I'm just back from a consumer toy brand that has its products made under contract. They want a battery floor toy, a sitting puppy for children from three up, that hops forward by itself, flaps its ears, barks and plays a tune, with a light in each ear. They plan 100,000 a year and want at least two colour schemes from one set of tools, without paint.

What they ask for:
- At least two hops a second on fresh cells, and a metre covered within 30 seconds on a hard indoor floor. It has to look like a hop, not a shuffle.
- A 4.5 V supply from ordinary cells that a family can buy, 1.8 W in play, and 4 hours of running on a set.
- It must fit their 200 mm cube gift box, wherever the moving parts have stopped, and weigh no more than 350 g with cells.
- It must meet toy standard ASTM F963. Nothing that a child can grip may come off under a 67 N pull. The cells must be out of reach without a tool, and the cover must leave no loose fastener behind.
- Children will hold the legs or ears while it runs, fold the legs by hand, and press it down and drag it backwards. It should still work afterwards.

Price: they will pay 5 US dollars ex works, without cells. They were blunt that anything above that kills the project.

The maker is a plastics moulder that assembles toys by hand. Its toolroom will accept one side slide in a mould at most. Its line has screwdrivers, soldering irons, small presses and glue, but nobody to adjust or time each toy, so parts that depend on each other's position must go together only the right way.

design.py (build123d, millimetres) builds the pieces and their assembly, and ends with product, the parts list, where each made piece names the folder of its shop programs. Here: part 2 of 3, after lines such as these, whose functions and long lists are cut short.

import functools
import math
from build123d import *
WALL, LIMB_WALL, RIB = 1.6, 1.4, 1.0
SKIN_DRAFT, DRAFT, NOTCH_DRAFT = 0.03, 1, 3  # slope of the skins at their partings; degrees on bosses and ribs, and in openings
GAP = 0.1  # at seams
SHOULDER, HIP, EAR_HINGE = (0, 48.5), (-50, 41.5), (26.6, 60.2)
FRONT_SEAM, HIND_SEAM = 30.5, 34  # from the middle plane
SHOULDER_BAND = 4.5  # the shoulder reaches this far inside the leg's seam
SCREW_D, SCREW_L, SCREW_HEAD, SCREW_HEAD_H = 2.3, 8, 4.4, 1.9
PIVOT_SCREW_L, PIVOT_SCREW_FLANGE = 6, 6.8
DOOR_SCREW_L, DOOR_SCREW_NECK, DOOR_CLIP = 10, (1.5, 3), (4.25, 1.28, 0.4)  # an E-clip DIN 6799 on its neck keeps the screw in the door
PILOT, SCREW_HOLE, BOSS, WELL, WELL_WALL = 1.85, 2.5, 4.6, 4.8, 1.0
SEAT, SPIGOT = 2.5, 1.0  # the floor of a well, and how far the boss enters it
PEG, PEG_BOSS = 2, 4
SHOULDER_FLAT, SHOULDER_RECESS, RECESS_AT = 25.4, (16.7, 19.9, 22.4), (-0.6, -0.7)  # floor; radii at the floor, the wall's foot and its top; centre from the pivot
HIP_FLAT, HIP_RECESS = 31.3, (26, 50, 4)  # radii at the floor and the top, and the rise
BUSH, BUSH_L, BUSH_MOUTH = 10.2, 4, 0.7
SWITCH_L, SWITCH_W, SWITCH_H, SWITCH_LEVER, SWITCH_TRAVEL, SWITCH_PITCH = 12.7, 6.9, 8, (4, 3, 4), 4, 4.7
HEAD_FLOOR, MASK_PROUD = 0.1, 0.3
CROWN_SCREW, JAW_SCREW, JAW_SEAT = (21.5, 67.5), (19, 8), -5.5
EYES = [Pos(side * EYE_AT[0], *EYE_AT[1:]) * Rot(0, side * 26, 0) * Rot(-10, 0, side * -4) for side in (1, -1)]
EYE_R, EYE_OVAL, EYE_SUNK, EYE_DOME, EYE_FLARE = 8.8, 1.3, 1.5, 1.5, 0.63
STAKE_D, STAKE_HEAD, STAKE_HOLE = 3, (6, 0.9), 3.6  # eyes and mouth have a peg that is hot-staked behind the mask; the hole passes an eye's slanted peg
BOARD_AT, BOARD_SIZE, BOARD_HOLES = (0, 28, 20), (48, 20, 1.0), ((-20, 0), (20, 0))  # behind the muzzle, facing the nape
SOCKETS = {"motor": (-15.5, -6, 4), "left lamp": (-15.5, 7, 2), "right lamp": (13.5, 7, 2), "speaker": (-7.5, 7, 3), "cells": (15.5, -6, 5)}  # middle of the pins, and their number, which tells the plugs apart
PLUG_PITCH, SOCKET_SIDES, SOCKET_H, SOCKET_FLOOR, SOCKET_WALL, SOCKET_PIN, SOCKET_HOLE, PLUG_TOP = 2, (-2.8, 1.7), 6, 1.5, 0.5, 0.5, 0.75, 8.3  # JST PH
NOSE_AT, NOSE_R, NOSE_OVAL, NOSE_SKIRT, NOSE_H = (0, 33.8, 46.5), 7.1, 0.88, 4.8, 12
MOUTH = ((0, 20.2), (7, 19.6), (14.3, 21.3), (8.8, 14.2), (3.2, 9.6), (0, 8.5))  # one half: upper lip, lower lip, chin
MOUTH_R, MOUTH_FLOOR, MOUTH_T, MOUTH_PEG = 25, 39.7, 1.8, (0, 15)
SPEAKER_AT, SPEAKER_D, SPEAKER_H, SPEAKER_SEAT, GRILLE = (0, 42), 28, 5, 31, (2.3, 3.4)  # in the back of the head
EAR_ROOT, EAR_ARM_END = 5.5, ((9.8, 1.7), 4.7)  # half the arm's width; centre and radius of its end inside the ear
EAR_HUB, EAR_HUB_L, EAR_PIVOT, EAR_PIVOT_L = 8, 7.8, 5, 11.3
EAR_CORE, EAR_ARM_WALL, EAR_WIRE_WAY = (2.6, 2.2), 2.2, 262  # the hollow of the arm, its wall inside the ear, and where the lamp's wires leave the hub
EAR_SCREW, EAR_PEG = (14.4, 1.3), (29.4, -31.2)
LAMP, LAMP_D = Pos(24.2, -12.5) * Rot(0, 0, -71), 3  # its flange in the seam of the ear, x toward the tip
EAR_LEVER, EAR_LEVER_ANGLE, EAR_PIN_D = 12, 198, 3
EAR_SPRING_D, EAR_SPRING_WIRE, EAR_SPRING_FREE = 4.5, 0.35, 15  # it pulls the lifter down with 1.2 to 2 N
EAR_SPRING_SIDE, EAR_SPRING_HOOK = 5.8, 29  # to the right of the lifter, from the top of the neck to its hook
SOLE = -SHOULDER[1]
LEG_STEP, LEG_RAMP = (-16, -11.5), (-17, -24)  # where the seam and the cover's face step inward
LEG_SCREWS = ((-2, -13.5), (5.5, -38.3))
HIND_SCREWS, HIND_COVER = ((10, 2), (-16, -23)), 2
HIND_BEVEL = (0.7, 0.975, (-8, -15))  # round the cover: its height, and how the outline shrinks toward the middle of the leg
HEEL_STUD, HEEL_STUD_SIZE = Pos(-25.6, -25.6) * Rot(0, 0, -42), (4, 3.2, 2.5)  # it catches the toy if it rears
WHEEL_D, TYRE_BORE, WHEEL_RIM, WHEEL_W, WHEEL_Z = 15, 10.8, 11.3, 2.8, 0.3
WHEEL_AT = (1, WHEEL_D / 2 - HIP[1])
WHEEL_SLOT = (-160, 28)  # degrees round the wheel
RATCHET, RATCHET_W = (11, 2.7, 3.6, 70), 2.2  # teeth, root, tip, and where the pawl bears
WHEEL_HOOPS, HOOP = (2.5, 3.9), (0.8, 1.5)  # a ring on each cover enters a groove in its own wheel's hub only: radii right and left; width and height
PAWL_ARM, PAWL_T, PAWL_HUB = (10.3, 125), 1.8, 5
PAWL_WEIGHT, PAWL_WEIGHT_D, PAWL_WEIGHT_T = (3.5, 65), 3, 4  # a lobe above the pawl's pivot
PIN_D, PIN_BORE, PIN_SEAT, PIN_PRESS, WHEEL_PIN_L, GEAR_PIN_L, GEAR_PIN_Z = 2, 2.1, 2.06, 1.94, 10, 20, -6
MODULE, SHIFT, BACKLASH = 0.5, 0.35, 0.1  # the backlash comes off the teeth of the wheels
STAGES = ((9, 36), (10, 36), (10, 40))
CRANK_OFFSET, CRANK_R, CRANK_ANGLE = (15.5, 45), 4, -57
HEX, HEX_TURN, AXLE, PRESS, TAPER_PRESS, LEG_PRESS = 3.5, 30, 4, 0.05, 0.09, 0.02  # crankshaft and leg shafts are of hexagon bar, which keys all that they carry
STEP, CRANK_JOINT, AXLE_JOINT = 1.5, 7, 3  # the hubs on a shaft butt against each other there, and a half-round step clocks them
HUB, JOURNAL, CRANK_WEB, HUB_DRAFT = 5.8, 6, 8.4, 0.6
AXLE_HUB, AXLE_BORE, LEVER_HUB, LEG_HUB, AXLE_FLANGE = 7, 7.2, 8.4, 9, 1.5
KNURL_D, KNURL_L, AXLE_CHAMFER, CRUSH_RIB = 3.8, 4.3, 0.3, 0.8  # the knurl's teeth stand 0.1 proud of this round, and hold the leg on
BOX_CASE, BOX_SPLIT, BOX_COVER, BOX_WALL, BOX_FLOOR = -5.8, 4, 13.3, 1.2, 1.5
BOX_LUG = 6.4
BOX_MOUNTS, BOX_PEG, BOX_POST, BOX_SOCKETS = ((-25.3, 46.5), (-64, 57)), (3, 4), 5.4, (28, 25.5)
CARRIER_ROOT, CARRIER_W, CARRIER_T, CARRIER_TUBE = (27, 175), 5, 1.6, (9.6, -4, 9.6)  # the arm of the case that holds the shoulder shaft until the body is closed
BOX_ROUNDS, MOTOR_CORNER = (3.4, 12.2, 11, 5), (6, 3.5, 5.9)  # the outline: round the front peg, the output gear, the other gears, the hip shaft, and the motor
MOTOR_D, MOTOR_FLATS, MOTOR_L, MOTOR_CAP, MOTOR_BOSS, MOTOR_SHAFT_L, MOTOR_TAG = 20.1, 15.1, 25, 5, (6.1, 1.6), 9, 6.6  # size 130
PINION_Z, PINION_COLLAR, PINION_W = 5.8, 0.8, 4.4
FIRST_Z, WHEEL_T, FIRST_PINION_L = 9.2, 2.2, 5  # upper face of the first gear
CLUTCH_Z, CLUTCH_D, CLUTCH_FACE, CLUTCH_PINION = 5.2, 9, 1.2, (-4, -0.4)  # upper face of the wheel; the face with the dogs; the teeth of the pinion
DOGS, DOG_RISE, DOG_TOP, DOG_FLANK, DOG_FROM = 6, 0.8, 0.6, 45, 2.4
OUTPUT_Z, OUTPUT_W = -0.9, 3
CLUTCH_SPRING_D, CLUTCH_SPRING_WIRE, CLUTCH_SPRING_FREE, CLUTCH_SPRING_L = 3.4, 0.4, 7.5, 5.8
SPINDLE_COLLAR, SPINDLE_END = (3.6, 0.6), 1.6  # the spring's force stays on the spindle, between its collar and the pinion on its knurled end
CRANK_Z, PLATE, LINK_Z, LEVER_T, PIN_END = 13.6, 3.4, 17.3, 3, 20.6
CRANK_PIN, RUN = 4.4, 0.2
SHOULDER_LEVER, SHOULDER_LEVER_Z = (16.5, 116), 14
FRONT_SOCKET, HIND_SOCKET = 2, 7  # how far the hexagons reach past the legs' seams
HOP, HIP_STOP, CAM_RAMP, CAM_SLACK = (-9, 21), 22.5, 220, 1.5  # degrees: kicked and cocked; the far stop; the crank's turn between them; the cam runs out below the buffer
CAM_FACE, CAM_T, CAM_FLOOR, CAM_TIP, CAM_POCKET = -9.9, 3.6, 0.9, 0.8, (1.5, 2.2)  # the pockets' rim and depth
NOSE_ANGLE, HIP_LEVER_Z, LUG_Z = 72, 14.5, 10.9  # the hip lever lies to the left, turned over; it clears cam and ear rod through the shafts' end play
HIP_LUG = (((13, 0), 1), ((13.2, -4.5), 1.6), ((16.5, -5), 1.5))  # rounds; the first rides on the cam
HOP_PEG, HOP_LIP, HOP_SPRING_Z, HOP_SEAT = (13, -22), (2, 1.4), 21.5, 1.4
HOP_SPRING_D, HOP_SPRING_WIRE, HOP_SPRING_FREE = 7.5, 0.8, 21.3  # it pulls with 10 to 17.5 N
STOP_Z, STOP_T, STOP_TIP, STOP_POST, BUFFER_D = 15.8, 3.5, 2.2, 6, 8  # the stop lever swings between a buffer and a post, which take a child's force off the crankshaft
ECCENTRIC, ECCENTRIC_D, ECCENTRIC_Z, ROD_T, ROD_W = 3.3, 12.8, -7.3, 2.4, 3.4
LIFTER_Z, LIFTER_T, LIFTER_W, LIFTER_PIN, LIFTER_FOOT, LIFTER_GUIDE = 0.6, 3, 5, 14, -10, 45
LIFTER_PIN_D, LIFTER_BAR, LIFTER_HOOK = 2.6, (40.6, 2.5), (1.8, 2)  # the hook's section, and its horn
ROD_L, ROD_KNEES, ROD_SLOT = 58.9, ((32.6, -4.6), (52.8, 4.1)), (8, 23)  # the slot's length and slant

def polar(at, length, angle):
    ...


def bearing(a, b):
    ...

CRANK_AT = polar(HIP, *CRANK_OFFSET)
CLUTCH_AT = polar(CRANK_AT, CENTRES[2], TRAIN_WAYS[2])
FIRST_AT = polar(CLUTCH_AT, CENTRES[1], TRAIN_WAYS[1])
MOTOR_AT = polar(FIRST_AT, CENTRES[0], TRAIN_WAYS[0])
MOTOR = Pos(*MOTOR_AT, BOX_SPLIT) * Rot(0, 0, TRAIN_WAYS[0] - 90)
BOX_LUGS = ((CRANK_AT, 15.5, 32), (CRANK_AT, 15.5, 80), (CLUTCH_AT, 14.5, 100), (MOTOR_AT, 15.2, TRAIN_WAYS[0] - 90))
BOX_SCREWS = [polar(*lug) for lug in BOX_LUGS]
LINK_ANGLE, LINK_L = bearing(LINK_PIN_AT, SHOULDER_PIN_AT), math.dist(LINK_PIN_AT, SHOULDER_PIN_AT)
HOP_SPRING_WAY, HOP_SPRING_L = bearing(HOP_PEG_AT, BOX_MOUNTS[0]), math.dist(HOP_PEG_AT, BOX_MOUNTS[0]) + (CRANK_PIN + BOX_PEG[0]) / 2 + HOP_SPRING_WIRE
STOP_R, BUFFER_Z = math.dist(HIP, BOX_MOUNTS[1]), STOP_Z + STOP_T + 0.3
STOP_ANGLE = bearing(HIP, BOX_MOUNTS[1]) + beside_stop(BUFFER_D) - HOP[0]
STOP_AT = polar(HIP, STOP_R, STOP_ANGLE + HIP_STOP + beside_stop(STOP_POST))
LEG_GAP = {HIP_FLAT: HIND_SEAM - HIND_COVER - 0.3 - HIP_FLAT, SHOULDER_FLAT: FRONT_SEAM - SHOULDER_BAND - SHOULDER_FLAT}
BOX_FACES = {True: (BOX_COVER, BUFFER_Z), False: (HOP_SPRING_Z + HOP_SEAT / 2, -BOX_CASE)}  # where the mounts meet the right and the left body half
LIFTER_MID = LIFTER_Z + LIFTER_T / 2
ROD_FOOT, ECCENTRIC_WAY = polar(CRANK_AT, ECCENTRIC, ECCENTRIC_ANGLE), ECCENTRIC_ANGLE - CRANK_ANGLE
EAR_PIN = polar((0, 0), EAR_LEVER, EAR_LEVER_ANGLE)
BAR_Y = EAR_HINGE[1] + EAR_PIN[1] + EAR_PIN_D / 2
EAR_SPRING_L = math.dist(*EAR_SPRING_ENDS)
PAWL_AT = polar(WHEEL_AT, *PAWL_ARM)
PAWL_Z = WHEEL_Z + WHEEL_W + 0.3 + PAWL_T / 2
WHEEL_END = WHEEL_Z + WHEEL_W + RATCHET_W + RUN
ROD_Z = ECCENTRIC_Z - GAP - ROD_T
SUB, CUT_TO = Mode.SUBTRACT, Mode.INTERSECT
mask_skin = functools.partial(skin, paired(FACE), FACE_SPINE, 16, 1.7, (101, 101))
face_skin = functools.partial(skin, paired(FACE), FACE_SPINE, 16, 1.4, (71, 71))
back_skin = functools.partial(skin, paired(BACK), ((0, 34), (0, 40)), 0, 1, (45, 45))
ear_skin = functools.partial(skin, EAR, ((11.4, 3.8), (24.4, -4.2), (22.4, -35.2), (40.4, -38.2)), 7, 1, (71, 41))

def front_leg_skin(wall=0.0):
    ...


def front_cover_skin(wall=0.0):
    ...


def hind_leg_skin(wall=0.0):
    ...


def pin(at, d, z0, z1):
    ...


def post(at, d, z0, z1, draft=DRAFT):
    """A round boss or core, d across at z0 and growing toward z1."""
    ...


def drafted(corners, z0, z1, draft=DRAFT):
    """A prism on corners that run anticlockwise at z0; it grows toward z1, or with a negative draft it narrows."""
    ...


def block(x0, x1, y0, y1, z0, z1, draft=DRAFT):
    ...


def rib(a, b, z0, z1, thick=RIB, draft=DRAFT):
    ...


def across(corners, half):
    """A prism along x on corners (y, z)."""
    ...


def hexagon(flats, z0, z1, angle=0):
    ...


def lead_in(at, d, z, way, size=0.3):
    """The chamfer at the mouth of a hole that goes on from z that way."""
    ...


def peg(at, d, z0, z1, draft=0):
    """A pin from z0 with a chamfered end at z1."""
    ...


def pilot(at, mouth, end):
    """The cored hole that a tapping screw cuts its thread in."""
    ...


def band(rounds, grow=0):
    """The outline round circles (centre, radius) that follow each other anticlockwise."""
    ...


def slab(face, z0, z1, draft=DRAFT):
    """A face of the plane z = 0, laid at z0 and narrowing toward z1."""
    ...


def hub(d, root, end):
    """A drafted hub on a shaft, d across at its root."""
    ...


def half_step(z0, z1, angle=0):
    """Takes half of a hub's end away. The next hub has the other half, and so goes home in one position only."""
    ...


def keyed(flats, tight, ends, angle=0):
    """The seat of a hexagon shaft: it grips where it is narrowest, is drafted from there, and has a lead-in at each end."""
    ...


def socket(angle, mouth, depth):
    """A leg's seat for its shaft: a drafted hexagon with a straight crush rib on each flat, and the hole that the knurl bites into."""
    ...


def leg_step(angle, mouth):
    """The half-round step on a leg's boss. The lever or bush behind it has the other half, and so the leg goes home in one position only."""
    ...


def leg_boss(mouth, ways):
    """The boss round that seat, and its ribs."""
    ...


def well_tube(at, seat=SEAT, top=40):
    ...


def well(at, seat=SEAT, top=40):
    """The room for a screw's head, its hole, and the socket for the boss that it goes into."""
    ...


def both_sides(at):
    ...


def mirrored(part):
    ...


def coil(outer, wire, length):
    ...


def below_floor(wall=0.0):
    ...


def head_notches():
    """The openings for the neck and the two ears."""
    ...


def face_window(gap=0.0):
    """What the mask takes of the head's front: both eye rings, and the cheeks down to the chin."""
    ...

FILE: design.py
def head_shell(skin_of, inside):
    """A half of the head with its floor, its openings and the ears' bearings."""
    with BuildPart() as room:
        add(skin_of(WALL))
        add([below_floor(WALL), *[post(at, EAR_HUB + 0.4, EAR_HUB_L + RUN, 30) - post(at, EAR_PIVOT, EAR_HUB_L, 31, -DRAFT) for at in both_sides(EAR_HINGE)]], mode=SUB)
        add(inside, mode=SUB)
    with BuildPart() as shell:
        add(skin_of())
        add([below_floor(), room.part], mode=SUB)
        add(head_notches(), mode=SUB)
        for at in both_sides(EAR_HINGE):
            add([post(at, EAR_HUB + 0.2, EAR_HUB_L + RUN, -1), post(at, EAR_PIVOT + RUN, EAR_PIVOT_L + 0.4, 0, HUB_DRAFT), lead_in(at, EAR_PIVOT + RUN, EAR_HUB_L + RUN, 1, 0.4)], mode=SUB)
    return shell.part


def make_head_front():
    crown = both_sides(CROWN_SCREW)
    with BuildPart() as front:
        add(head_shell(face_skin, [*[post(at, BOSS, 0, 30) for at in crown], *[rib(at, (at[0] * 1.15, at[1] + 5), 1, 30, 2) for at in crown],
                                   rib((-4.4, LIFTER_GUIDE), (4.4, LIFTER_GUIDE), 0, 45, 1.1)]))
        add(face_window(), mode=SUB)
        add([peg(at, BOSS, 0.2, -SPIGOT) for at in crown])
        add([pilot(at, -SPIGOT, 14) for at in crown], mode=SUB)
        add([block(-LIFTER_W / 2 - 0.15, LIFTER_W / 2 + 0.15, LIFTER_GUIDE - 2, LIFTER_GUIDE + 2, z, -1, lean) for z, lean in ((LIFTER_Z + LIFTER_T + 0.15, DRAFT), (LIFTER_MID, 20))], mode=SUB)
    return front.part


def grille():
    return [SPEAKER_AT, *[polar(SPEAKER_AT, ring * GRILLE[1], 360 * k / (6 * ring)) for ring in (1, 2, 3) for k in range(6 * ring)]]


def make_head_back():
    """z points backward."""
    crown, jaw = both_sides(CROWN_SCREW), both_sides(JAW_SCREW)
    with BuildPart() as ring:  # the speaker's seat, and a flat behind the sound holes
        add(post(SPEAKER_AT, SPEAKER_D + 2.4, SPEAKER_SEAT - 1.5, 40))
        add([pin(SPEAKER_AT, SPEAKER_D + 0.3, 20, SPEAKER_SEAT), pin(SPEAKER_AT, SPEAKER_D - 4, 20, SPEAKER_SEAT + 1)], mode=SUB)
    with BuildPart() as back:
        add(head_shell(back_skin, [ring.part, *[well_tube(at) for at in crown], *[well_tube(at, JAW_SEAT) for at in jaw]]))
        add([post(at, WELL + 2 * WELL_WALL, JAW_SEAT - SEAT, 0) for at in jaw])
        add([*[cut for at in crown for cut in well(at)], *[cut for at in jaw for cut in well(at, JAW_SEAT)]], mode=SUB)
        add([pin(at, GRILLE[0], SPEAKER_SEAT, 40) for at in grille()], mode=SUB)
    return back.part


def oval(part, ratio):
    return part.transform_geometry(Matrix([[1, 0, 0, 0], [0, ratio, 0, 0], [0, 0, 1, 0]]))


def eye_socket(wall):
    """The cone in which an eye lies; it flares so that the mask leaves its mould."""
    low, r = EYE_SUNK + wall, EYE_R + GAP + 1.2 * wall
    return EYES[0] * oval(Solid.make_cone(r - low * EYE_FLARE, r + 3 * EYE_FLARE, low + 3, Plane((0, 0, -low))), EYE_OVAL)


def eye_holes():
    """Where the eyes' pegs pass the middle of the sockets' floors."""
    return [tuple((place * Pos(0, 0, -EYE_SUNK - LIMB_WALL / 2)).position) for place in EYES]


def staked(at, root, back, is_set):
    """A peg through the mask, whose inner face lies at back: with its head, or as long as it is moulded."""
    wide, high = STAKE_HEAD
    if is_set:
        return [pin(at, STAKE_D, root, back), pin(at, wide, back, back - high)]
    return [peg(at, STAKE_D, root, back - high * (wide / STAKE_D) ** 2)]


def mouth_prism(grow, z0, z1):
    with BuildPart() as prism:
        with BuildSketch(Plane.XY.offset(z0)):
            with BuildLine():
                ThreePointArc(*MOUTH[:3])
                ThreePointArc(*MOUTH[2:5])
                mirror(about=Plane.YZ)
                ThreePointArc(MOUTH[4], MOUTH[5], both_sides(MOUTH[4])[1])
            make_face()
            offset(amount=grow)
        extrude(amount=z1 - z0, taper=DRAFT if z1 < z0 else 0)
    return prism.part


def mouth_round(grow):
    return Solid.make_cylinder(MOUTH_R + grow, 30, Plane((0, 0, MOUTH_FLOOR - MOUTH_R), x_dir=(0, 0, -1), z_dir=(0, 1, 0)))


def nose_socket(wall):
    return Pos(NOSE_AT) * oval(post((0, 0), 2 * (NOSE_R + GAP + wall), -wall, 15), NOSE_OVAL)


def make_face_mask():
    bosses = [(*at, SEAT - SPIGOT - JAW_SEAT) for at in both_sides(JAW_SCREW)] + [(x, BOARD_AT[1] + y, BOARD_AT[2]) for x, y in BOARD_HOLES]
    with BuildPart() as room:
        add(face_skin(WALL))
        add([below_floor(WALL), eye_socket(LIMB_WALL), eye_socket(LIMB_WALL).mirror(Plane.YZ), nose_socket(LIMB_WALL)], mode=SUB)
        add(mouth_prism(LIMB_WALL + 0.3, 50, 28) - mouth_round(-LIMB_WALL), mode=SUB)
        add([post(at, BOSS, at[2], 45) for at in bosses], mode=SUB)
    with BuildPart() as mask:
        add(mask_skin(-MASK_PROUD))
        add(face_window(GAP), mode=CUT_TO)
        add([below_floor(), eye_socket(0), eye_socket(0).mirror(Plane.YZ), nose_socket(0), mouth_prism(0.3, 50, 28) - mouth_round(0)], mode=SUB)
        add(room.part, mode=SUB)
        add([*[pilot(at, at[2], at[2] + 16) for at in bosses], pin(NOSE_AT, SCREW_HOLE, 40, 50), pin(MOUTH_PEG, STAKE_D + GAP, 30, 43)], mode=SUB)
        add([pin(at, STAKE_HOLE, at[2] - 3, at[2] + 3) for at in eye_holes()], mode=SUB)
    return mask.part


def make_eye(is_set=True):
    with BuildPart() as lens:
        with BuildSketch(Plane.XZ):
            with BuildLine():
                Polyline((0, EYE_DOME), (0, GAP / 2 - EYE_SUNK), (EYE_R - (EYE_SUNK - GAP / 2) * EYE_FLARE, GAP / 2 - EYE_SUNK), (EYE_R, 0))
                TangentArc((0, EYE_DOME), (EYE_R, 0), tangent=(1, 0))
            make_face()
        revolve(axis=Axis.Z)
        scale(by=(1, EYE_OVAL, 1), about=(0, 0, 0))
        add(staked((0, 0), 0, -EYE_SUNK - LIMB_WALL, is_set))
    return lens.part


def nose_dome(wall):
    with BuildPart() as dome:
        with BuildSketch(Plane.XZ):
            with BuildLine():
                side = Line((NOSE_R - wall, 0), (NOSE_R - wall - 0.15, NOSE_SKIRT))
                Spline(side @ 1, (0, NOSE_H - wall), tangents=(side % 1, (-1, 0)), tangent_scalars=(0.75, 1.15))
                Polyline((0, NOSE_H - wall), (0, 0), side @ 0)
            make_face()
        revolve(axis=Axis.Z)
        scale(by=(1, NOSE_OVAL, 1), about=(0, 0, 0))
    return dome.part


def make_nose():
    with BuildPart() as nose:
        add(nose_dome(0))
        add(nose_dome(LIMB_WALL) - post((0, 0), BOSS, 0, NOSE_H), mode=SUB)
        add(pilot((0, 0), 0, NOSE_H - 2.5), mode=SUB)
    return nose.part


def make_mouth(is_set=True):
    with BuildPart() as mouth:
        add(mouth_prism(-0.25, 30, 45))
        add(mouth_round(MOUTH_T), mode=CUT_TO)
        add(mouth_round(GAP / 2), mode=SUB)
        add(staked(MOUTH_PEG, MOUTH_FLOOR + 1, MOUTH_FLOOR - LIMB_WALL - 0.2, is_set))
    return mouth.part


def socket_pins(x, y, count):
    return [(x + (k - (count - 1) / 2) * PLUG_PITCH, y) for k in range(count)]


def make_board():
    with BuildPart() as board:
        with BuildSketch():
            RectangleRounded(*BOARD_SIZE[:2], 1)
            with Locations(*BOARD_HOLES):
                Circle(SCREW_HOLE / 2, mode=SUB)
            with Locations(*[at for row in SOCKETS.values() for at in socket_pins(*row)]):
                Circle(SOCKET_HOLE / 2, mode=SUB)
        extrude(amount=BOARD_SIZE[2])
    return board.part


def ear_wire_way():
    """The groove in which the lamp's wires leave the hub."""
    return rib(polar((0, 0), EAR_HUB, EAR_WIRE_WAY), (0, 0), EAR_CORE[1], -1, EAR_CORE[0] - 0.4)


def ear_half(back):
    """About its hinge; the back half carries the lever. The arm runs on inside the ear to its screw, and the lamp's wires lie in its hollow."""
    (end, round_), (wide, deep) = EAR_ARM_END, EAR_CORE
    arm = [((0, 0), EAR_HUB / 2 - GAP), (end, round_)]
    with BuildPart() as room:
        add(ear_skin(LIMB_WALL))
        add(slab(band(arm, GAP), -1, 20, -DRAFT) - slab(band(arm, -EAR_ARM_WALL), -1, 20), mode=SUB)
        add([post(EAR_PEG, PEG_BOSS, 0, 20), rib(polar(EAR_PEG, -12, 35), polar(EAR_PEG, 12, 35), 1, 20), LAMP * rib((1.55, -7), (1.55, 7), 0, 20)], mode=SUB)
        add([post(EAR_SCREW, 10.5, 0, 20)] if back else [post(EAR_SCREW, BOSS, 0, 20), rib(polar(EAR_SCREW, -8, 35), polar(EAR_SCREW, 8, 35), deep, 20, 2)], mode=SUB)
    with BuildPart() as half:
        add([ear_skin(), slab(band(arm), 0, EAR_ROOT)])
        add(room.part, mode=SUB)
        add([post((0, 0), EAR_HUB, 0, EAR_HUB_L, -DRAFT), peg((0, 0), EAR_PIVOT, EAR_HUB_L, EAR_PIVOT_L)])
        if back:
            add([slab(band([((0, 0), EAR_PIN_D), (EAR_PIN, EAR_PIN_D / 2 + 0.7)]), 0, EAR_PIN_D), peg(EAR_PIN, EAR_PIN_D, 0, -LIFTER_Z - LIFTER_T)])
            add([*well(EAR_SCREW), post(EAR_PEG, PEG + 0.15, 0, 11.5, -DRAFT)], mode=SUB)
        else:
            add([ear_wire_way(), rib(end, polar(EAR_SCREW, 5, 105), deep, -1, wide - 0.4)], mode=SUB)
            add([peg(EAR_SCREW, BOSS, 0.2, -SPIGOT), peg(EAR_PEG, PEG, 0, -2.5)])
            add(pilot(EAR_SCREW, -SPIGOT, 10), mode=SUB)
        add([slab(band([((0, 0), wide / 2), (end, wide / 2)]), 0, deep), post((0, 0), wide - GAP, 0, EAR_HUB_L, -DRAFT)], mode=SUB)
        add(LAMP * Rot(0, 90, 0) * pin((0, 0), LAMP_D + GAP, 0, 3), mode=SUB)
    return half.part


def make_left_ear_front():
    return ear_half(False)


def make_right_ear_front():
    return mirrored(ear_half(False))


def make_right_ear_back():
    return ear_half(True)


def make_left_ear_back():
    return mirrored(ear_half(True))


# ---------------------------------------------------------------- Legs

def below_sole(wall=0.0):
    return block(-30, 40, SOLE - 20, SOLE + wall, -0.5, 20)


def leg_seam(side):
    """All that lies inward of the front leg's stepped seam; side 1 as the leg is drawn."""
    return across([(-70, 0), (LEG_STEP[0], 0), (LEG_STEP[1], -side * SHOULDER_BAND), (30, -side * SHOULDER_BAND), (30, -side * 30), (-70, -side * 30)], 50)

@functools.cache
def make_right_front_leg():
    with BuildPart() as room:
        add(front_leg_skin(LIMB_WALL))
        add([below_sole(LIMB_WALL), *leg_boss(-5, (0, 90, 180)), *[post(at, BOSS, 0, 15) for at in LEG_SCREWS]], mode=SUB)
    with BuildPart() as leg:
        add(front_leg_skin())
        add([below_sole(), leg_seam(1)], mode=SUB)
        add(room.part, mode=SUB)
        add([leg_step(SHOULDER_LEVER[1], -SHOULDER_BAND), *[peg(at, BOSS, 0.2, -SPIGOT) for at in LEG_SCREWS]])
        add([*socket(SHOULDER_LEVER[1], -SHOULDER_BAND, FRONT_SOCKET), *[pilot(at, -SPIGOT, 6.5) for at in LEG_SCREWS]], mode=SUB)
    return leg.part


def make_left_front_leg():
    return mirrored(make_right_front_leg())


def cover_face(wall):
    """What lies beyond the cover's flat and ramp."""
    flat, shift = SHOULDER_BAND - wall, wall * 0.35
    return across([(30, flat), (LEG_RAMP[0] - shift, flat), (LEG_RAMP[1] - shift, flat + 5.5), (LEG_RAMP[1] - shift - 7, flat + 11), (30, flat + 11)], 50)


@functools.cache
def make_left_front_cover():
    with BuildPart() as room:
        add(front_cover_skin(LIMB_WALL))
        add([below_sole(LIMB_WALL), cover_face(LIMB_WALL), *[well_tube(at, top=15) for at in LEG_SCREWS]], mode=SUB)
    with BuildPart() as tongue:  # closes the inside of the shoulder
        outline = front_leg_skin(LIMB_WALL + 0.15).faces().sort_by(Axis.Z)[0]
        add(Pos(0, 0, SHOULDER_BAND - LIMB_WALL - outline.center().Z) * Solid.extrude(outline, (0, 0, LIMB_WALL)))
        add([block(-30, 40, -70, LEG_STEP[0], -10, 10, 0), pin((0, 0), LEG_HUB + 0.3, 0, 10)], mode=SUB)
    with BuildPart() as cover:
        add(front_cover_skin())
        add(leg_seam(-1), mode=CUT_TO)
        add([below_sole(), cover_face(0)], mode=SUB)
        add(room.part, mode=SUB)
        add([tongue.part, well_tube(LEG_SCREWS[0], top=SHOULDER_BAND - 0.5)])
        add([cut for at in LEG_SCREWS for cut in well(at, top=15)], mode=SUB)
    return cover.part


def make_right_front_cover():
    return mirrored(make_left_front_cover())


def heel_stud(wide):
    long, high, _ = HEEL_STUD_SIZE
    with BuildPart() as stud:
        with BuildSketch():
            RectangleRounded(long, high, 1)
        extrude(amount=wide, taper=DRAFT)
    return HEEL_STUD * stud.part


def hoop(at, r, wide, z0, z1):
    """A ring of that middle radius, or its groove; it is that wide at z0 and grows toward z1."""
    return post(at, 2 * r + wide, z0, z1) - post(at, 2 * r - wide, z0, z1, -DRAFT)


def wheel_slot():
    top, (start, end) = WHEEL_Z + WHEEL_W + 0.3, WHEEL_SLOT
    fan = [WHEEL_AT, *[polar(WHEEL_AT, 15, start + (end - start) * k / 3) for k in range(4)]]
    return [drafted(fan, top, -1, NOTCH_DRAFT), post(WHEEL_AT, WHEEL_D + 0.8, top, -1, NOTCH_DRAFT)]


@functools.cache
def make_right_hind_leg():
    boss_top = SEAT - SPIGOT
    with BuildPart() as room:
        add(hind_leg_skin(LIMB_WALL))
        add([*leg_boss(-1, (75, 195, 315)), *[post(at, BOSS, boss_top, 20) for at in HIND_SCREWS], post(WHEEL_AT, BOSS, WHEEL_END, 20), post(PAWL_AT, PEG_BOSS, PAWL_Z + PAWL_HUB / 2 + RUN, 20)], mode=SUB)
    with BuildPart() as leg:
        add([hind_leg_skin(), heel_stud(HEEL_STUD_SIZE[2])])
        add(room.part, mode=SUB)
        add([*wheel_slot(), post(WHEEL_AT, 2 * RATCHET[2] + 0.8, WHEEL_END, 0)], mode=SUB)
        add([leg_step(NOSE_ANGLE, -HIND_COVER - 0.3), post((0, 0), LEG_HUB - 0.1, -HIND_COVER - 0.3, 0), post(PAWL_AT, PEG - 0.15, 0, PAWL_Z + PAWL_HUB / 2 + RUN, DRAFT * 0.6)])
        add([*socket(NOSE_ANGLE, -HIND_COVER - 0.3, HIND_SOCKET), *[pilot(at, boss_top, 11.5) for at in HIND_SCREWS], pin(WHEEL_AT, PIN_BORE, 0, WHEEL_PIN_L - 0.9)], mode=SUB)
    return leg.part


def make_left_hind_leg():
    return mirrored(make_right_hind_leg())


def hind_cover(hoop_r):
    outline, (bevel, shrink, middle) = hind_leg_skin().faces().sort_by(Axis.Z)[0].outer_wire(), HIND_BEVEL
    face = outline.transform_geometry(Matrix([[shrink, 0, 0, (1 - shrink) * middle[0]], [0, shrink, 0, (1 - shrink) * middle[1]], [0, 0, 1, HIND_COVER]]))
    with BuildPart() as cover:
        add(Solid.make_loft([outline, Pos(0, 0, HIND_COVER - bevel) * outline, face], ruled=True))
        add(heel_stud(HIND_COVER))
        add([*[well_tube(at, 0, 0.5) for at in HIND_SCREWS], post(PAWL_AT, PEG_BOSS, RUN + PAWL_HUB / 2 - PAWL_Z, 0), hoop(WHEEL_AT, hoop_r, HOOP[0], -HOOP[1], 0.5)])
        add([*[cut for at in HIND_SCREWS for cut in well(at, 0, 5)], pin((0, 0), LEG_HUB + 0.2, -1, 5), pin(PAWL_AT, PEG, -5, 0.5), pin(WHEEL_AT, PIN_BORE, -1, 1.1)], mode=SUB)
    return cover.part


def make_left_hind_cover():
    return hind_cover(WHEEL_HOOPS[1])


def make_right_hind_cover():
    return mirrored(hind_cover(WHEEL_HOOPS[0]))


def wheel_hub(hoop_r):
    teeth, root, tip, start = RATCHET
    with BuildPart() as hub:
        with BuildSketch():
            Circle(WHEEL_RIM / 2)
        extrude(amount=WHEEL_W)
        with BuildSketch(Plane.XY.offset(WHEEL_W)):
            Polygon(*[polar((0, 0), r, start + 360 * k / teeth) for k in range(teeth) for r in (tip, root)], align=None)
        extrude(amount=RATCHET_W)
        Hole(PIN_BORE / 2)
        add(hoop((0, 0), hoop_r, HOOP[0] + 2 * RUN, HOOP[1] + RUN, -0.1), mode=SUB)
    return hub.part


def make_right_wheel_hub():
    return wheel_hub(WHEEL_HOOPS[0])


def make_left_wheel_hub():
    return mirrored(wheel_hub(WHEEL_HOOPS[1]))


def make_tyre():
    with BuildPart() as tyre:
        with BuildSketch():
            Circle(WHEEL_D / 2)
            Circle(TYRE_BORE / 2, mode=SUB)
        extrude(amount=WHEEL_W / 2, both=True)
        fillet(tyre.edges().filter_by(GeomType.CIRCLE).group_by(SortBy.RADIUS)[-1], 0.6)
    return tyre.part


def make_pawl():
    """About its pivot; its weight lays its tip in the ratchet. The lobe lags behind the kicking foot, and so presses the tip in."""
    (teeth, root, tip, start), (far, way) = RATCHET, PAWL_WEIGHT
    wheel = (WHEEL_AT[0] - PAWL_AT[0], WHEEL_AT[1] - PAWL_AT[1])
    with BuildPart() as pawl:
        with BuildSketch():
            Polygon((-0.6, -0.8), polar(wheel, root + 0.17, start + 11), polar(wheel, tip + 0.4, start + 5), (1.2, 1.4), align=None)
        extrude(amount=PAWL_T / 2, both=True)
        with BuildSketch():
            SlotCenterPoint(polar((0, 0), far / 2, way), (0, 0), PAWL_WEIGHT_D)
        extrude(amount=PAWL_WEIGHT_T / 2, both=True, taper=DRAFT)
        Cylinder(PEG_BOSS / 2, PAWL_HUB)
        Cylinder(PIN_BORE / 2, PAWL_HUB, mode=SUB)
    return pawl.part


# ---------------------------------------------------------------- Gearbox

def box_outline(grow):
    """A band round the gears and the motor."""
    (nose, big, small, hip), (x, y, corner) = BOX_ROUNDS, MOTOR_CORNER
    motor = [(tuple((MOTOR * Pos(u, v)).position)[:2], corner) for u, v in ((x, -y), (x, y), (-x, y))]
    return band([(BOX_MOUNTS[0], nose), (CRANK_AT, big), (CLUTCH_AT, small), *motor, (HIP, hip)], grow)


def box_tub(bottom, *arms):
    """Floor and wall of a gearbox half, from its rim to the outside of its floor."""
    with BuildPart() as tub:
        add([slab(box_outline(0), BOX_SPLIT, bottom), *arms])
        add(slab(box_outline(-BOX_WALL), BOX_SPLIT, bottom - math.copysign(BOX_FLOOR, bottom)), mode=SUB)
    return tub.part


def lug_webs(z0, z1, thick):
    """They tie the screws' lugs to the wall."""
    return [rib(polar(centre, far, way), polar(centre, far - 4, way), z0, z1, thick) for centre, far, way in BOX_LUGS]


def motor_section(grow):
    with BuildSketch(mode=Mode.PRIVATE) as section:
        Circle(MOTOR_D / 2 + grow)
        Rectangle(2 * MOTOR_D, MOTOR_FLATS + 2 * grow, mode=CUT_TO)
    return section.face()


def make_gearbox_case():
    floor, bottom, first_seat = BOX_CASE + BOX_FLOOR, BOX_SPLIT - MOTOR_L - GAP, FIRST_Z - WHEEL_T - FIRST_PINION_L - RUN
    root, (tube, low, high) = polar(SHOULDER, *CARRIER_ROOT), CARRIER_TUBE
    with BuildPart() as case:
        add(box_tub(BOX_CASE, *[rib(root, SHOULDER, BOX_SPLIT, z, thick, -DRAFT) for z, thick in ((BOX_SPLIT - CARRIER_T, CARRIER_W), (low + 1, CARRIER_T))]))
        extrude(MOTOR * Pos(0, 0, BOX_CASE - BOX_SPLIT) * -motor_section(0.35 + BOX_WALL), BOX_CASE - bottom + BOX_WALL, taper=DRAFT)
        add([post(FIRST_AT, 5, first_seat, floor), pin(CRANK_AT, CRANK_WEB, ECCENTRIC_Z + RUN, BOX_CASE)])
        add(Pos(*CRANK_AT, ECCENTRIC_Z + RUN) * coil(ECCENTRIC_D + 4, RIB, BOX_CASE - ECCENTRIC_Z - RUN))  # keeps the ear rod on its eccentric
        add([*[post(at, BOSS + 0.1, floor, BOX_SPLIT) for at in BOX_SCREWS], *lug_webs(floor + 1, BOX_SPLIT, 1.6), *[peg(at, BOSS, BOX_SPLIT, BOX_SPLIT + SPIGOT) for at in BOX_SCREWS]])
        add([*[peg(at, BOX_PEG[0], HOP_SEAT - face, -face - BOX_PEG[1], HUB_DRAFT) for at, face in zip(BOX_MOUNTS, BOX_FACES[False])], *[pin(at, PEG_BOSS, GEAR_PIN_Z - GAP - 1, BOX_CASE) for at in (FIRST_AT, CLUTCH_AT)]])
        add(post(BOX_MOUNTS[0], BOX_POST + 0.4, BOX_CASE, HOP_SEAT / 2 - HOP_SPRING_Z, -HUB_DRAFT))  # the hop spring hangs on its peg
        add(post(BOX_MOUNTS[0], BOX_PEG[0], floor, 4 - HOP_SPRING_Z, -HUB_DRAFT), mode=SUB)
        add([post(SHOULDER, tube, BOX_SPLIT, z, -DRAFT) for z in (low, high)])
        add([cut for z in (low, high) for cut in (post(SHOULDER, AXLE_BORE, BOX_SPLIT, z, HUB_DRAFT), lead_in(SHOULDER, AXLE_BORE, z, BOX_SPLIT - z))], mode=SUB)
        extrude(MOTOR * Pos(0, 0, floor - BOX_SPLIT) * -motor_section(0.38), floor - bottom, taper=DRAFT, mode=SUB)
        with Locations(MOTOR * Pos(0, 0, -MOTOR_L)):  # for the motor's rear bearing and its tags
            Cylinder(MOTOR_BOSS[0] / 2 + 0.15, 6, mode=SUB)
            Box(2 * MOTOR_TAG + 2.4, 3.6, 6, mode=SUB)
        add([lead_in(FIRST_AT, PIN_SEAT, first_seat, -1), lead_in(CLUTCH_AT, SPINDLE_END + GAP, floor, -1, 0.15), lead_in(HIP, AXLE_BORE, BOX_CASE, 1), lead_in(CRANK_AT, JOURNAL, ECCENTRIC_Z + RUN, 1)], mode=SUB)
        add([pin(CRANK_AT, JOURNAL, ECCENTRIC_Z, 0), pin(HIP, AXLE_BORE - GAP, -7, 0), *[pilot(at, BOX_SPLIT + SPIGOT, floor) for at in BOX_SCREWS]], mode=SUB)
        add([pin(FIRST_AT, PIN_SEAT, GEAR_PIN_Z - GAP, BOX_SPLIT), pin(CLUTCH_AT, SPINDLE_END + GAP, GEAR_PIN_Z - GAP, BOX_SPLIT)], mode=SUB)
    return case.part


def motor_way():
    """The room for the motor's pinion, above the seat of its boss."""
    return post(MOTOR_AT, MOTOR_BOSS[0] + 0.6, BOX_SPLIT + MOTOR_BOSS[1], BOX_COVER + 1, NOTCH_DRAFT)


def make_gearbox_cover():
    floor, pin_end, seat = BOX_COVER - BOX_FLOOR, GEAR_PIN_Z + GEAR_PIN_L + GAP, BOX_SPLIT + MOTOR_BOSS[1]
    with BuildPart() as keeper:  # holds the motor down and centres its boss in a seat without draft
        add(post(MOTOR_AT, MOTOR_BOSS[0] + 3.2, BOX_SPLIT + GAP, floor))
        add(post(FIRST_AT, MODULE * STAGES[0][1] + 1.6, floor, BOX_SPLIT), mode=SUB)
    with BuildPart() as cover:
        add([box_tub(BOX_COVER), keeper.part, pin(FIRST_AT, PEG_BOSS, FIRST_Z + RUN, floor)])
        add([*[pin(at, BOX_LUG, BOX_SPLIT, BOX_SPLIT + SEAT) for at in BOX_SCREWS], *lug_webs(BOX_SPLIT + SEAT, BOX_SPLIT, 4)])
        add([*[peg(at, BOX_PEG[0], face, face + BOX_PEG[1], HUB_DRAFT) for at, face in zip(BOX_MOUNTS, BOX_FACES[True])], *[pin(at, PEG_BOSS, BOX_COVER, pin_end + 1) for at in (FIRST_AT, CLUTCH_AT)]])
        add([post(at, d, BUFFER_Z, BOX_COVER, HUB_DRAFT) for at, d in ((BOX_MOUNTS[1], BOX_POST - 0.4), (STOP_AT, STOP_POST - 0.05))])
        add([post(at, d, floor, BUFFER_Z - WALL, -DRAFT) for at, d in ((BOX_MOUNTS[1], PEG), (STOP_AT, PEG + 0.4))], mode=SUB)
        add([cut for at in BOX_SCREWS for cut in well(at, BOX_SPLIT + SEAT)[1:]], mode=SUB)
        add([cut for at, d, z in ((FIRST_AT, PIN_SEAT, FIRST_Z + RUN), (CLUTCH_AT, PIN_BORE, floor)) for cut in (pin(at, d, z, pin_end), lead_in(at, d, z, 1))], mode=SUB)
        add([cut for at, d in ((CRANK_AT, JOURNAL), (HIP, AXLE_BORE - GAP)) for cut in (pin(at, d, floor, 15), lead_in(at, d, BOX_COVER, -1))], mode=SUB)
        add([pin(MOTOR_AT, MOTOR_BOSS[0] + 0.05, BOX_SPLIT, seat), lead_in(MOTOR_AT, MOTOR_BOSS[0] + 0.05, BOX_SPLIT + GAP, 1), motor_way()], mode=SUB)
    return cover.part


def gear(teeth, z0, z1):
    """Involute teeth of 20 degrees, the first along x. Pinions are shifted out; wheels are shifted in, with long tips that keep the contact when the bearings' play parts them."""
    shift, pitch, angle = SHIFT if teeth < 17 else -SHIFT, MODULE * teeth / 2, math.radians(20)
    base, root, tip = pitch * math.cos(angle), pitch + MODULE * (shift - 1.35), pitch + MODULE * (shift + (0.9 if teeth < 17 else 1.15))

    def half(r):
        roll = math.acos(min(base / r, 1))
        return math.degrees((math.pi / 2 + 2 * shift * math.tan(angle) - (teeth >= 17) * BACKLASH / MODULE) / teeth + math.tan(angle) - angle - math.tan(roll) + roll)
    foot = max(base, root)
    with BuildSketch(mode=Mode.PRIVATE) as profile:
        with BuildLine():
            for k in range(teeth):
                up, down = ([polar((0, 0), r, 360 * k / teeth + side * half(r)) for r in (root, foot, (foot + tip) / 2, tip)] for side in (-1, 1))
                for flank in (up, down):
                    ThreePointArc(*flank[1:])
                    if foot > root:
                        Line(*flank[:2])
                Line(up[-1], down[-1])
                Line(down[0], polar((0, 0), root, 360 * (k + 1) / teeth - half(root)))
        make_face()
    return Solid.extrude(Pos(0, 0, z0) * profile.face(), (0, 0, z1 - z0))


def make_motor_pinion():
    with BuildPart() as pinion:
        add([pin((0, 0), HUB, 0, PINION_COLLAR), gear(STAGES[0][0], PINION_COLLAR, PINION_W)])
        add([pin((0, 0), PIN_PRESS, 0, PINION_W), lead_in((0, 0), PIN_PRESS, 0, 1), lead_in((0, 0), PIN_PRESS, PINION_W, -1)], mode=SUB)
    return pinion.part


def make_first_gear():
    under_wheel = FIRST_Z - WHEEL_T
    with BuildPart() as first:
        add([gear(STAGES[0][1], under_wheel, FIRST_Z), gear(STAGES[1][0], under_wheel - FIRST_PINION_L, under_wheel)])
        add(pin((0, 0), PIN_BORE, 0, BOX_COVER), mode=SUB)
    return first.part


def dogs(grow):
    """The clutch's teeth: greased, their flanks lift the wheel against its spring at 0.09 N m on the crank, and dry at 0.13."""
    top, foot, z = DOG_TOP / 2 + grow, DOG_TOP / 2 + grow + DOG_RISE / math.tan(math.radians(DOG_FLANK)), CLUTCH_FACE
    length = CLUTCH_D / 2 - DOG_FROM - 0.15
    dog = Pos(DOG_FROM + length / 2 + 2 * grow, 0) * across([(-foot, z), (foot, z), (top, z + DOG_RISE + grow), (-top, z + DOG_RISE + grow)], length / 2 + 6 * grow)
    return [Rot(0, 0, 360 * k / DOGS) * dog for k in range(DOGS)]


def make_clutch_wheel():
    with BuildPart() as wheel:
        add([gear(STAGES[1][1], CLUTCH_Z - WHEEL_T, CLUTCH_Z), pin((0, 0), CLUTCH_D, CLUTCH_FACE, CLUTCH_Z - WHEEL_T)])
        add([pin((0, 0), PIN_BORE, 0, 7), *dogs(0.03)], mode=SUB)
    return wheel.part


def make_clutch_pinion():
    low, high = CLUTCH_PINION
    with BuildPart() as pinion:
        add([gear(STAGES[2][0], low, high), pin((0, 0), CLUTCH_D, high, CLUTCH_FACE), *dogs(0)])
        add([pin((0, 0), SPINDLE_END - PRESS, low, 3), lead_in((0, 0), SPINDLE_END - PRESS, CLUTCH_FACE, -1, 0.1)], mode=SUB)
    return pinion.part


def spindle_outline():
    """Radius and height. The pinion is pressed home against the step."""
    r, end, (collar, thick), top, bottom, seat = PIN_D / 2, SPINDLE_END / 2, SPINDLE_COLLAR, GEAR_PIN_Z + GEAR_PIN_L, GEAR_PIN_Z, CLUTCH_Z + CLUTCH_SPRING_L
    return [(0, bottom), (end - RUN, bottom), (end, bottom + RUN), (end, CLUTCH_FACE), (r, CLUTCH_FACE), (r, seat), (collar / 2, seat), (collar / 2, seat + thick), (r, seat + thick),
            (r, top - RUN), (r - RUN, top), (0, top)]


def make_clutch_spindle():
    with BuildPart() as spindle:
        with BuildSketch(Plane.XZ):
            Polygon(*spindle_outline(), align=None)
        revolve(axis=Axis.Z)
    return spindle.part


def make_clutch_spring():
    return coil(CLUTCH_SPRING_D, CLUTCH_SPRING_WIRE, CLUTCH_SPRING_L)


def make_output_gear():
    """Its hub spaces the crank from the cam, whose step goes into its flat face."""
    high, under = CRANK_JOINT + STEP, OUTPUT_Z - OUTPUT_W
    with BuildPart() as output:
        add([gear(STAGES[2][1], under, OUTPUT_Z), hub(HUB, OUTPUT_Z, high)])
        add([half_step(CRANK_JOINT, high), pin((0, 0), JOURNAL, under, under + STEP) & half_step(under, OUTPUT_Z)], mode=SUB)
        add(keyed(HEX, OUTPUT_Z, (under, high), HEX_TURN), mode=SUB)
    return output.part


# ---------------------------------------------------------------- Shafts and linkage

def make_crankshaft():
    """It bottoms in the cam; both ends are chamfered."""
    low, high, r = CAM_FACE - CAM_T + CAM_FLOOR, CRANK_Z + PLATE - RUN, HEX / 2 - AXLE_CHAMFER
    with BuildPart() as bar:
        with BuildSketch(Plane.XY.offset(low)):
            RegularPolygon(HEX / 2, 6, major_radius=False)
        extrude(amount=high - low)
        with BuildSketch(Plane.XZ):
            Polygon((0, low), (r, low), (r + 1, low + 1), (r + 1, high - 1), (r, high), (0, high), align=None)
        revolve(axis=Axis.Z, mode=CUT_TO)
    return bar.part


def leg_shaft(half):
    """The hexagon reaches that far from the middle; both ends are turned round and knurled."""
    end, r = half + KNURL_L, KNURL_D / 2
    with BuildPart() as bar:
        with BuildSketch():
            RegularPolygon(AXLE / 2, 6, major_radius=False)
        extrude(amount=end, both=True)
        with BuildSketch(Plane.XZ):
            outline = [(0, end), (r - AXLE_CHAMFER, end), (r, end - AXLE_CHAMFER), (r, half), (r + 1, half - 1)]
            Polygon(*[(x, -z) for x, z in outline], *outline[::-1], align=None)
        revolve(axis=Axis.Z, mode=CUT_TO)
    return bar.part


def make_hip_shaft():
    return leg_shaft(HIND_SEAM + HIND_SOCKET)


def make_shoulder_shaft():
    return leg_shaft(FRONT_SEAM + FRONT_SOCKET)


def make_crank():
    with BuildPart() as crank:
        with BuildSketch(Plane.XY.offset(CRANK_Z)):
            SlotCenterPoint((CRANK_R / 2, 0), (0, 0), CRANK_WEB)
        extrude(amount=PLATE, taper=DRAFT)
        add([hub(HUB, CRANK_Z, CRANK_JOINT), peg((CRANK_R, 0), CRANK_PIN, CRANK_Z + PLATE, PIN_END)])
        add(half_step(CRANK_JOINT, CRANK_JOINT + STEP, 180), mode=SUB)
        add([*keyed(HEX, CRANK_Z, (CRANK_JOINT,), HEX_TURN), hexagon(HEX - PRESS, CRANK_Z, CRANK_Z + PLATE, HEX_TURN), pilot((CRANK_R, 0), PIN_END, CRANK_Z)], mode=SUB)
    return crank.part


def nose_path(hips):
    """The centre of the hip lever's nose at that angle of the hips, as the cam sees it."""
    crank = hips * CAM_RAMP / (HOP[1] - HOP[0])
    return (Rot(0, 0, -CRANK_ANGLE - crank) * Pos(CRANK_AT).inverse() * Pos(polar(HIP, HIP_LUG[0][0][0], NOSE_ANGLE + hips))).position


def snail_point(hips, inward=0):
    """The point of the ramp that the nose touches there, or one that far under it."""
    ahead = (nose_path(hips + 0.01) - nose_path(hips - 0.01)).normalized()
    return nose_path(hips) + Vector(ahead.Y, -ahead.X) * (HIP_LUG[0][1] + inward)


def make_cam():
    """A snail for the hind legs and an eccentric for the ears. The ramp lifts the nose evenly; its drop is undercut, so that the lever falls free."""
    first, last, back, (rim, deep) = HOP[0] - CAM_SLACK, HOP[1], CAM_FACE - CAM_T, CAM_POCKET
    ramp = [snail_point(first + (last - first) * k / 30) for k in range(31)]
    base, crest = ramp[0].length, bearing((0, 0), tuple(ramp[-1]))
    tip, foot = polar((0, 0), ramp[-1].length - 0.1, crest - 7), polar((0, 0), base, crest + 18)
    centre, end = polar((0, 0), ECCENTRIC, ECCENTRIC_WAY), OUTPUT_Z - OUTPUT_W + STEP
    with BuildPart() as cam:
        with BuildSketch(Plane.XY.offset(back)) as snail:
            with BuildLine():
                Spline(*ramp)
                TangentArc(ramp[-1], tip, tangent=ramp[-1] - snail_point(last - 0.01))
                Line(tip, foot)
                ThreePointArc(foot, polar((0, 0), base, crest - 45), ramp[0])
            make_face()
            fillet(snail.vertices().sort_by_distance((*tip, 0))[0], CAM_TIP)
            fillet(snail.vertices().sort_by_distance((*foot, 0))[0], HIP_LUG[0][1])
        extrude(amount=CAM_T)
        add([peg(centre, ECCENTRIC_D, CAM_FACE, ECCENTRIC_Z), hub(HUB, ECCENTRIC_Z, end)])
        pocket = [(tuple(snail_point(hips, rim + r))[:2], r) for hips, r in ((last - 8, 1.8), (last - 10, 1.6))]
        add([slab(band(pocket), back, back + deep), post(polar(centre, 3.1, ECCENTRIC_WAY), 3.8, ECCENTRIC_Z, ECCENTRIC_Z - deep, -DRAFT)], mode=SUB)
        add(half_step(end - STEP, end, 180), mode=SUB)
        add(keyed(HEX, back + CAM_FLOOR, (end,), HEX_TURN), mode=SUB)
    return cam.part


def lever(outline, z, thick, flat, inner):
    """An arm on a leg shaft. Its journal runs in the body and stops the leg; its hub reaches in through the gearbox to the piece from the other side."""
    shoulder, end = flat - BUSH_L - RUN, flat + LEG_GAP[flat]
    with BuildPart() as arm:
        add([slab(outline, z, z + thick), post((0, 0), LEVER_HUB - 0.4, shoulder, z + thick, HUB_DRAFT), peg((0, 0), AXLE_HUB, shoulder, end), hub(AXLE_HUB, z, inner)])
        add([*keyed(AXLE, z, (inner, end)), half_step(end - STEP, end, 180)], mode=SUB)  # the leg's step goes in there
    return arm.part


def hop_lip(z0, z1, draft=-DRAFT):
    """It overhangs the back of the peg, and keeps the spring's hook on."""
    wide, long = HOP_LIP
    return Pos(polar((0, 0), *HOP_PEG)) * block(-wide / 2, wide / 2, -CRANK_PIN / 2 - long, 0.3 - CRANK_PIN / 2, z0, z1, draft)


def make_hip_lever():
    """Its lug rides on the snail, and the hop spring hangs on its peg."""
    at, under_lip, (nose, _, toe) = polar((0, 0), *HOP_PEG), HOP_SPRING_Z + HOP_SEAT / 2, HIP_LUG
    plate = band([((0, 0), LEVER_HUB / 2), (at, CRANK_PIN / 2 + GAP), (toe[0], toe[1] + GAP), (nose[0], nose[1] + GAP)])
    with BuildPart() as arm:
        add([lever(plate, HIP_LEVER_Z, LEVER_T, HIP_FLAT, -AXLE_JOINT - STEP), slab(band(HIP_LUG), HIP_LEVER_Z, LUG_Z, 0)])
        add([post(at, CRANK_PIN, HIP_LEVER_Z + LEVER_T, under_lip + HOP_LIP[1], -HUB_DRAFT), hop_lip(under_lip, under_lip + HOP_LIP[1])])
        add([half_step(-AXLE_JOINT - STEP, -AXLE_JOINT), post(at, PEG - 0.2, under_lip + HOP_LIP[1], HIP_LEVER_Z + 0.5, -DRAFT)], mode=SUB)
    return arm.part


def make_stop_lever():
    """Its hexagon lies as the hip lever's does."""
    with BuildPart() as arm:
        add(lever(band([((0, 0), LEVER_HUB / 2), (polar((0, 0), STOP_R, STOP_ANGLE - NOSE_ANGLE), STOP_TIP)]), STOP_Z, STOP_T, HIP_FLAT, AXLE_JOINT))
        add(half_step(AXLE_JOINT, AXLE_JOINT + STEP, 180), mode=SUB)
    return arm.part


def make_buffer():
    """A soft sleeve on the cover's upper post; the kick ends on it."""
    return coil(BUFFER_D, (BUFFER_D - BOX_POST + 0.4) / 2, BUFFER_Z - BOX_COVER - RUN)


def make_hop_spring():
    return coil(HOP_SPRING_D, HOP_SPRING_WIRE, HOP_SPRING_L)


def make_shoulder_lever():
    tip = (SHOULDER_LEVER[0], 0)
    with BuildPart() as arm:
        add([lever(band([((0, 0), LEVER_HUB / 2 + 0.6), (tip, CRANK_WEB / 2)]), SHOULDER_LEVER_Z, LEVER_T, SHOULDER_FLAT, AXLE_JOINT), peg(tip, CRANK_PIN, SHOULDER_LEVER_Z + LEVER_T, PIN_END)])
        add([half_step(AXLE_JOINT, AXLE_JOINT + STEP, 180), pilot(tip, PIN_END, SHOULDER_LEVER_Z)], mode=SUB)
    return arm.part


def make_shaft_bush():
    """The left journal of the shoulder shaft: a lever without an arm."""
    with BuildPart() as bush:
        add(lever(Face(Wire.make_circle(LEVER_HUB / 2)), SHOULDER_LEVER_Z, AXLE_FLANGE, SHOULDER_FLAT, -AXLE_JOINT - STEP))
        add(half_step(-AXLE_JOINT - STEP, -AXLE_JOINT), mode=SUB)
    return bush.part


def make_link():
    with BuildPart() as link:
        with BuildSketch() as outline:
            Rectangle(LINK_L, CRANK_PIN + 0.6)
            with GridLocations(LINK_L, 0, 2, 1):
                Circle(CRANK_WEB / 2)
            fillet(outline.vertices().filter_by(lambda v: abs(v.Y) > 1), 3)
            with GridLocations(LINK_L, 0, 2, 1):
                Circle((CRANK_PIN + RUN) / 2, mode=SUB)
        extrude(amount=LEVER_T / 2, both=True)
    return link.part


def make_ear_rod():
    """Cranked to pass the neck. It pushes the lifter up with the foot of its slot, which runs free when an ear is held down."""
    way, (slot, slant) = [(0, 0), *ROD_KNEES, (ROD_L, 0)], ROD_SLOT
    with BuildPart() as rod:
        with BuildSketch():
            Circle(ECCENTRIC_D / 2 + 1.7)
            for a, b in zip(way, way[1:]):
                SlotCenterPoint(((a[0] + b[0]) / 2, (a[1] + b[1]) / 2), b, ROD_W)
            SlotCenterPoint(polar(way[-1], slot / 2, slant), way[-1], LIFTER_PIN_D + ROD_W)
            SlotCenterPoint(polar(way[-1], slot / 2, slant), polar(way[-1], RUN / 2, slant), LIFTER_PIN_D + RUN, mode=SUB)
            Circle((ECCENTRIC_D + RUN) / 2, mode=SUB)
        extrude(amount=ROD_T)
    return rod.part

def make_ear_lifter():
    """In the head's frame: a stem, a bar that presses both ears' levers down, and a hook for the spring."""
    thick, horn = LIFTER_HOOK
    reach = EAR_SPRING_SIDE + EAR_SPRING_WIRE + thick + 0.5
    with BuildPart() as lifter:
        with BuildSketch():
            with Locations((0, LIFTER_FOOT)):
                Rectangle(LIFTER_W, BAR_Y - LIFTER_FOOT, align=(Align.CENTER, Align.MIN))
            with Locations((0, BAR_Y)):
                RectangleRounded(*LIFTER_BAR, 0.6, align=(Align.CENTER, Align.MIN))
            with Locations((-reach, EAR_SPRING_HOOK - thick)):
                RectangleRounded(reach, thick, 0.4, align=(Align.MIN, Align.MIN))
                RectangleRounded(thick, thick + horn, 0.4, align=(Align.MIN, Align.MIN))
        extrude(amount=LIFTER_T / 2, both=True)
        add(Pos(0, LIFTER_PIN) * Rot(0, 90, 0) * peg((0, 0), LIFTER_PIN_D, 0, 1.5 - ROD_Z))
    return lifter.part


def make_ear_spring():
    return coil(EAR_SPRING_D, EAR_SPRING_WIRE, EAR_SPRING_L)


# ---------------------------------------------------------------- Bought parts

def screw(length, flange=0, neck=None):
    with BuildPart() as body:
        with BuildSketch(Plane.XZ):
            head = [(flange / 2, 0), (flange / 2, 0.5), (SCREW_HEAD / 2, 0.5)] if flange else [(SCREW_HEAD / 2, 0)]
            shank = [(SCREW_D / 2, -neck[1]), (neck[0] / 2, -neck[1]), (neck[0] / 2, 0)] if neck else [(SCREW_D / 2, 0)]
            Polygon((0, -length), (0.25, -length), (SCREW_D / 2, 1.8 - length), *shank, *head, (SCREW_HEAD / 2, 1.1), (1.45, SCREW_HEAD_H), (0, SCREW_HEAD_H), align=None)
        revolve(axis=Axis.Z)
        with Locations((0, 0, SCREW_HEAD_H)):  # cross recess
            for turn in (0, 90):
                Box(2.3, 0.5, 2, rotation=(0, 0, turn), mode=SUB)
    return body.part


def make_screw():
    return screw(SCREW_L)


def make_pivot_screw():
    return screw(PIVOT_SCREW_L, PIVOT_SCREW_FLANGE)


def make_door_screw():
    return screw(DOOR_SCREW_L, neck=DOOR_SCREW_NECK)


def make_door_clip():
    outside, mouth, thick = DOOR_CLIP
    with BuildPart() as clip:
        with BuildSketch():
            Circle(outside / 2)
            Circle(DOOR_SCREW_NECK[0] / 2, mode=SUB)
            Rectangle(outside, mouth, align=(Align.MAX, Align.CENTER), mode=SUB)
        extrude(amount=thick)
    return clip.part


def dowel(length):
    with BuildPart() as body:
        Cylinder(PIN_D / 2, length, align=(Align.CENTER, Align.CENTER, Align.MIN))
        chamfer(body.edges().filter_by(GeomType.CIRCLE), 0.2)
    return body.part


def make_gear_pin():
    return dowel(GEAR_PIN_L)


def make_wheel_pin():
    return dowel(WHEEL_PIN_L)


def header(count):
    """A JST PH socket, from the face of the board; the slot in one wall keys the plug."""
    half, (low, high), wall = (count + 0.95) * PLUG_PITCH / 2, SOCKET_SIDES, SOCKET_WALL
    with BuildPart() as body:
        add(block(-half, half, low, high, 0, SOCKET_H, 0))
        add([block(wall - half, half - wall, low + wall, high - wall, SOCKET_FLOOR, SOCKET_H, 0), block(1.4 - half, half - 1.4, 0, high, SOCKET_FLOOR, SOCKET_H, 0)], mode=SUB)
        with Locations(*[(*at, 1) for at in socket_pins(0, 0, count)]):
            Box(SOCKET_PIN, SOCKET_PIN, 8.8)
    return body.part


def housing(count):
    """Its plug, with the crimped contacts."""
    half, (low, high), wall = (count + 0.95) * PLUG_PITCH / 2, SOCKET_SIDES, SOCKET_WALL - 0.01
    with BuildPart() as body:
        add([block(wall - half, half - wall, low + wall, high - wall, SOCKET_FLOOR, SOCKET_H, 0), block(1.5 - half, half - 1.5, 0, high, SOCKET_FLOOR + 1, SOCKET_H, 0), block(-half, half, low, high, SOCKET_H, PLUG_TOP, 0)])
        with Locations(*[(*at, SOCKET_FLOOR) for at in socket_pins(0, 0, count)]):
            Box(SOCKET_PIN, SOCKET_PIN, 8.4, mode=SUB)
    return body.part


def make_socket():
    return header(2)


def make_plug():
    return housing(2)


def make_supply_socket():
    return header(5)


def make_supply_plug():
    return housing(5)


def make_motor_socket():
    return header(4)


def make_motor_plug():
    return housing(4)


def make_speaker_socket():
    return header(3)


def make_speaker_plug():
    return housing(3)


def make_motor():
    with BuildPart() as motor:
        extrude(motor_section(0), MOTOR_CAP - MOTOR_L)
        fillet(motor.faces().sort_by(Axis.Z)[-1].edges(), 0.9)
        extrude(Pos(0, 0, -MOTOR_L) * motor_section(-0.5), MOTOR_CAP)
        add([pin((0, 0), MOTOR_BOSS[0], 0, MOTOR_BOSS[1]), pin((0, 0), MOTOR_BOSS[0], -MOTOR_L - 1.5, -MOTOR_L)])
        add(pin((0, 0), PIN_D + 0.04, -2.6, 3), mode=SUB)
        with Locations(*both_sides((MOTOR_TAG, 0, -MOTOR_L))):
            Box(0.4, 2, 3, align=(Align.CENTER, Align.CENTER, Align.MAX))
    return motor.part


def make_motor_shaft():
    with BuildPart() as spindle:
        add(peg((0, 0), PIN_D, -2.5, MOTOR_SHAFT_L))
    return spindle.part


def make_motor_capacitor():
    """A disc whose leads are spread to the motor's tags."""
    with BuildPart() as disc:
        Cylinder(2, 2)
        fillet(disc.edges().filter_by(GeomType.CIRCLE), 0.7)
        Cylinder(0.25, 2 * MOTOR_TAG - 0.4, rotation=(0, 90, 0))
    return disc.part


def make_switch_body():
    long, wide, _ = SWITCH_LEVER
    with BuildPart() as body:
        Box(SWITCH_L - 0.4, SWITCH_W - 0.4, SWITCH_H, align=(Align.CENTER, Align.CENTER, Align.MIN))
        with Locations((0, 0, SWITCH_H)):
            Box(SWITCH_L, SWITCH_W, SWITCH_H - 0.8, align=(Align.CENTER, Align.CENTER, Align.MAX))
            Box(long + SWITCH_TRAVEL + 0.2, wide + 0.2, 2, mode=SUB)
        with Locations(*[(k * SWITCH_PITCH, 0, -1.2) for k in (-1, 0, 1)]):
            Box(1.2, 0.4, 4)
    return body.part


def make_switch_lever():
    long, wide, high = SWITCH_LEVER
    with BuildPart() as knob:
        with Locations((-SWITCH_TRAVEL / 2, 0, SWITCH_H - 0.95)):
            Box(long, wide, high + 0.95, align=(Align.CENTER, Align.CENTER, Align.MIN))
    return knob.part


def make_speaker():
    r = SPEAKER_D / 2
    with BuildPart() as speaker:
        with BuildSketch(Plane.XZ):  # magnet, basket, gasket and cone
            Polygon((0, -SPEAKER_H), (6.75, -SPEAKER_H), (6.75, -3.1), (11.4, -3.1), (11.7, -1.1), (r, -1.1), (r, 0), (r - 2, 0), (r - 2, -0.35), (9.2, -0.35), (4.9, -1.75), (0, -0.6), align=None)
        revolve(axis=Axis.Z)
        with Locations((0, -8.9, -3.1)):  # terminals
            Box(5.1, 3.6, 0.8, align=(Align.CENTER, Align.CENTER, Align.MAX))
    return speaker.part
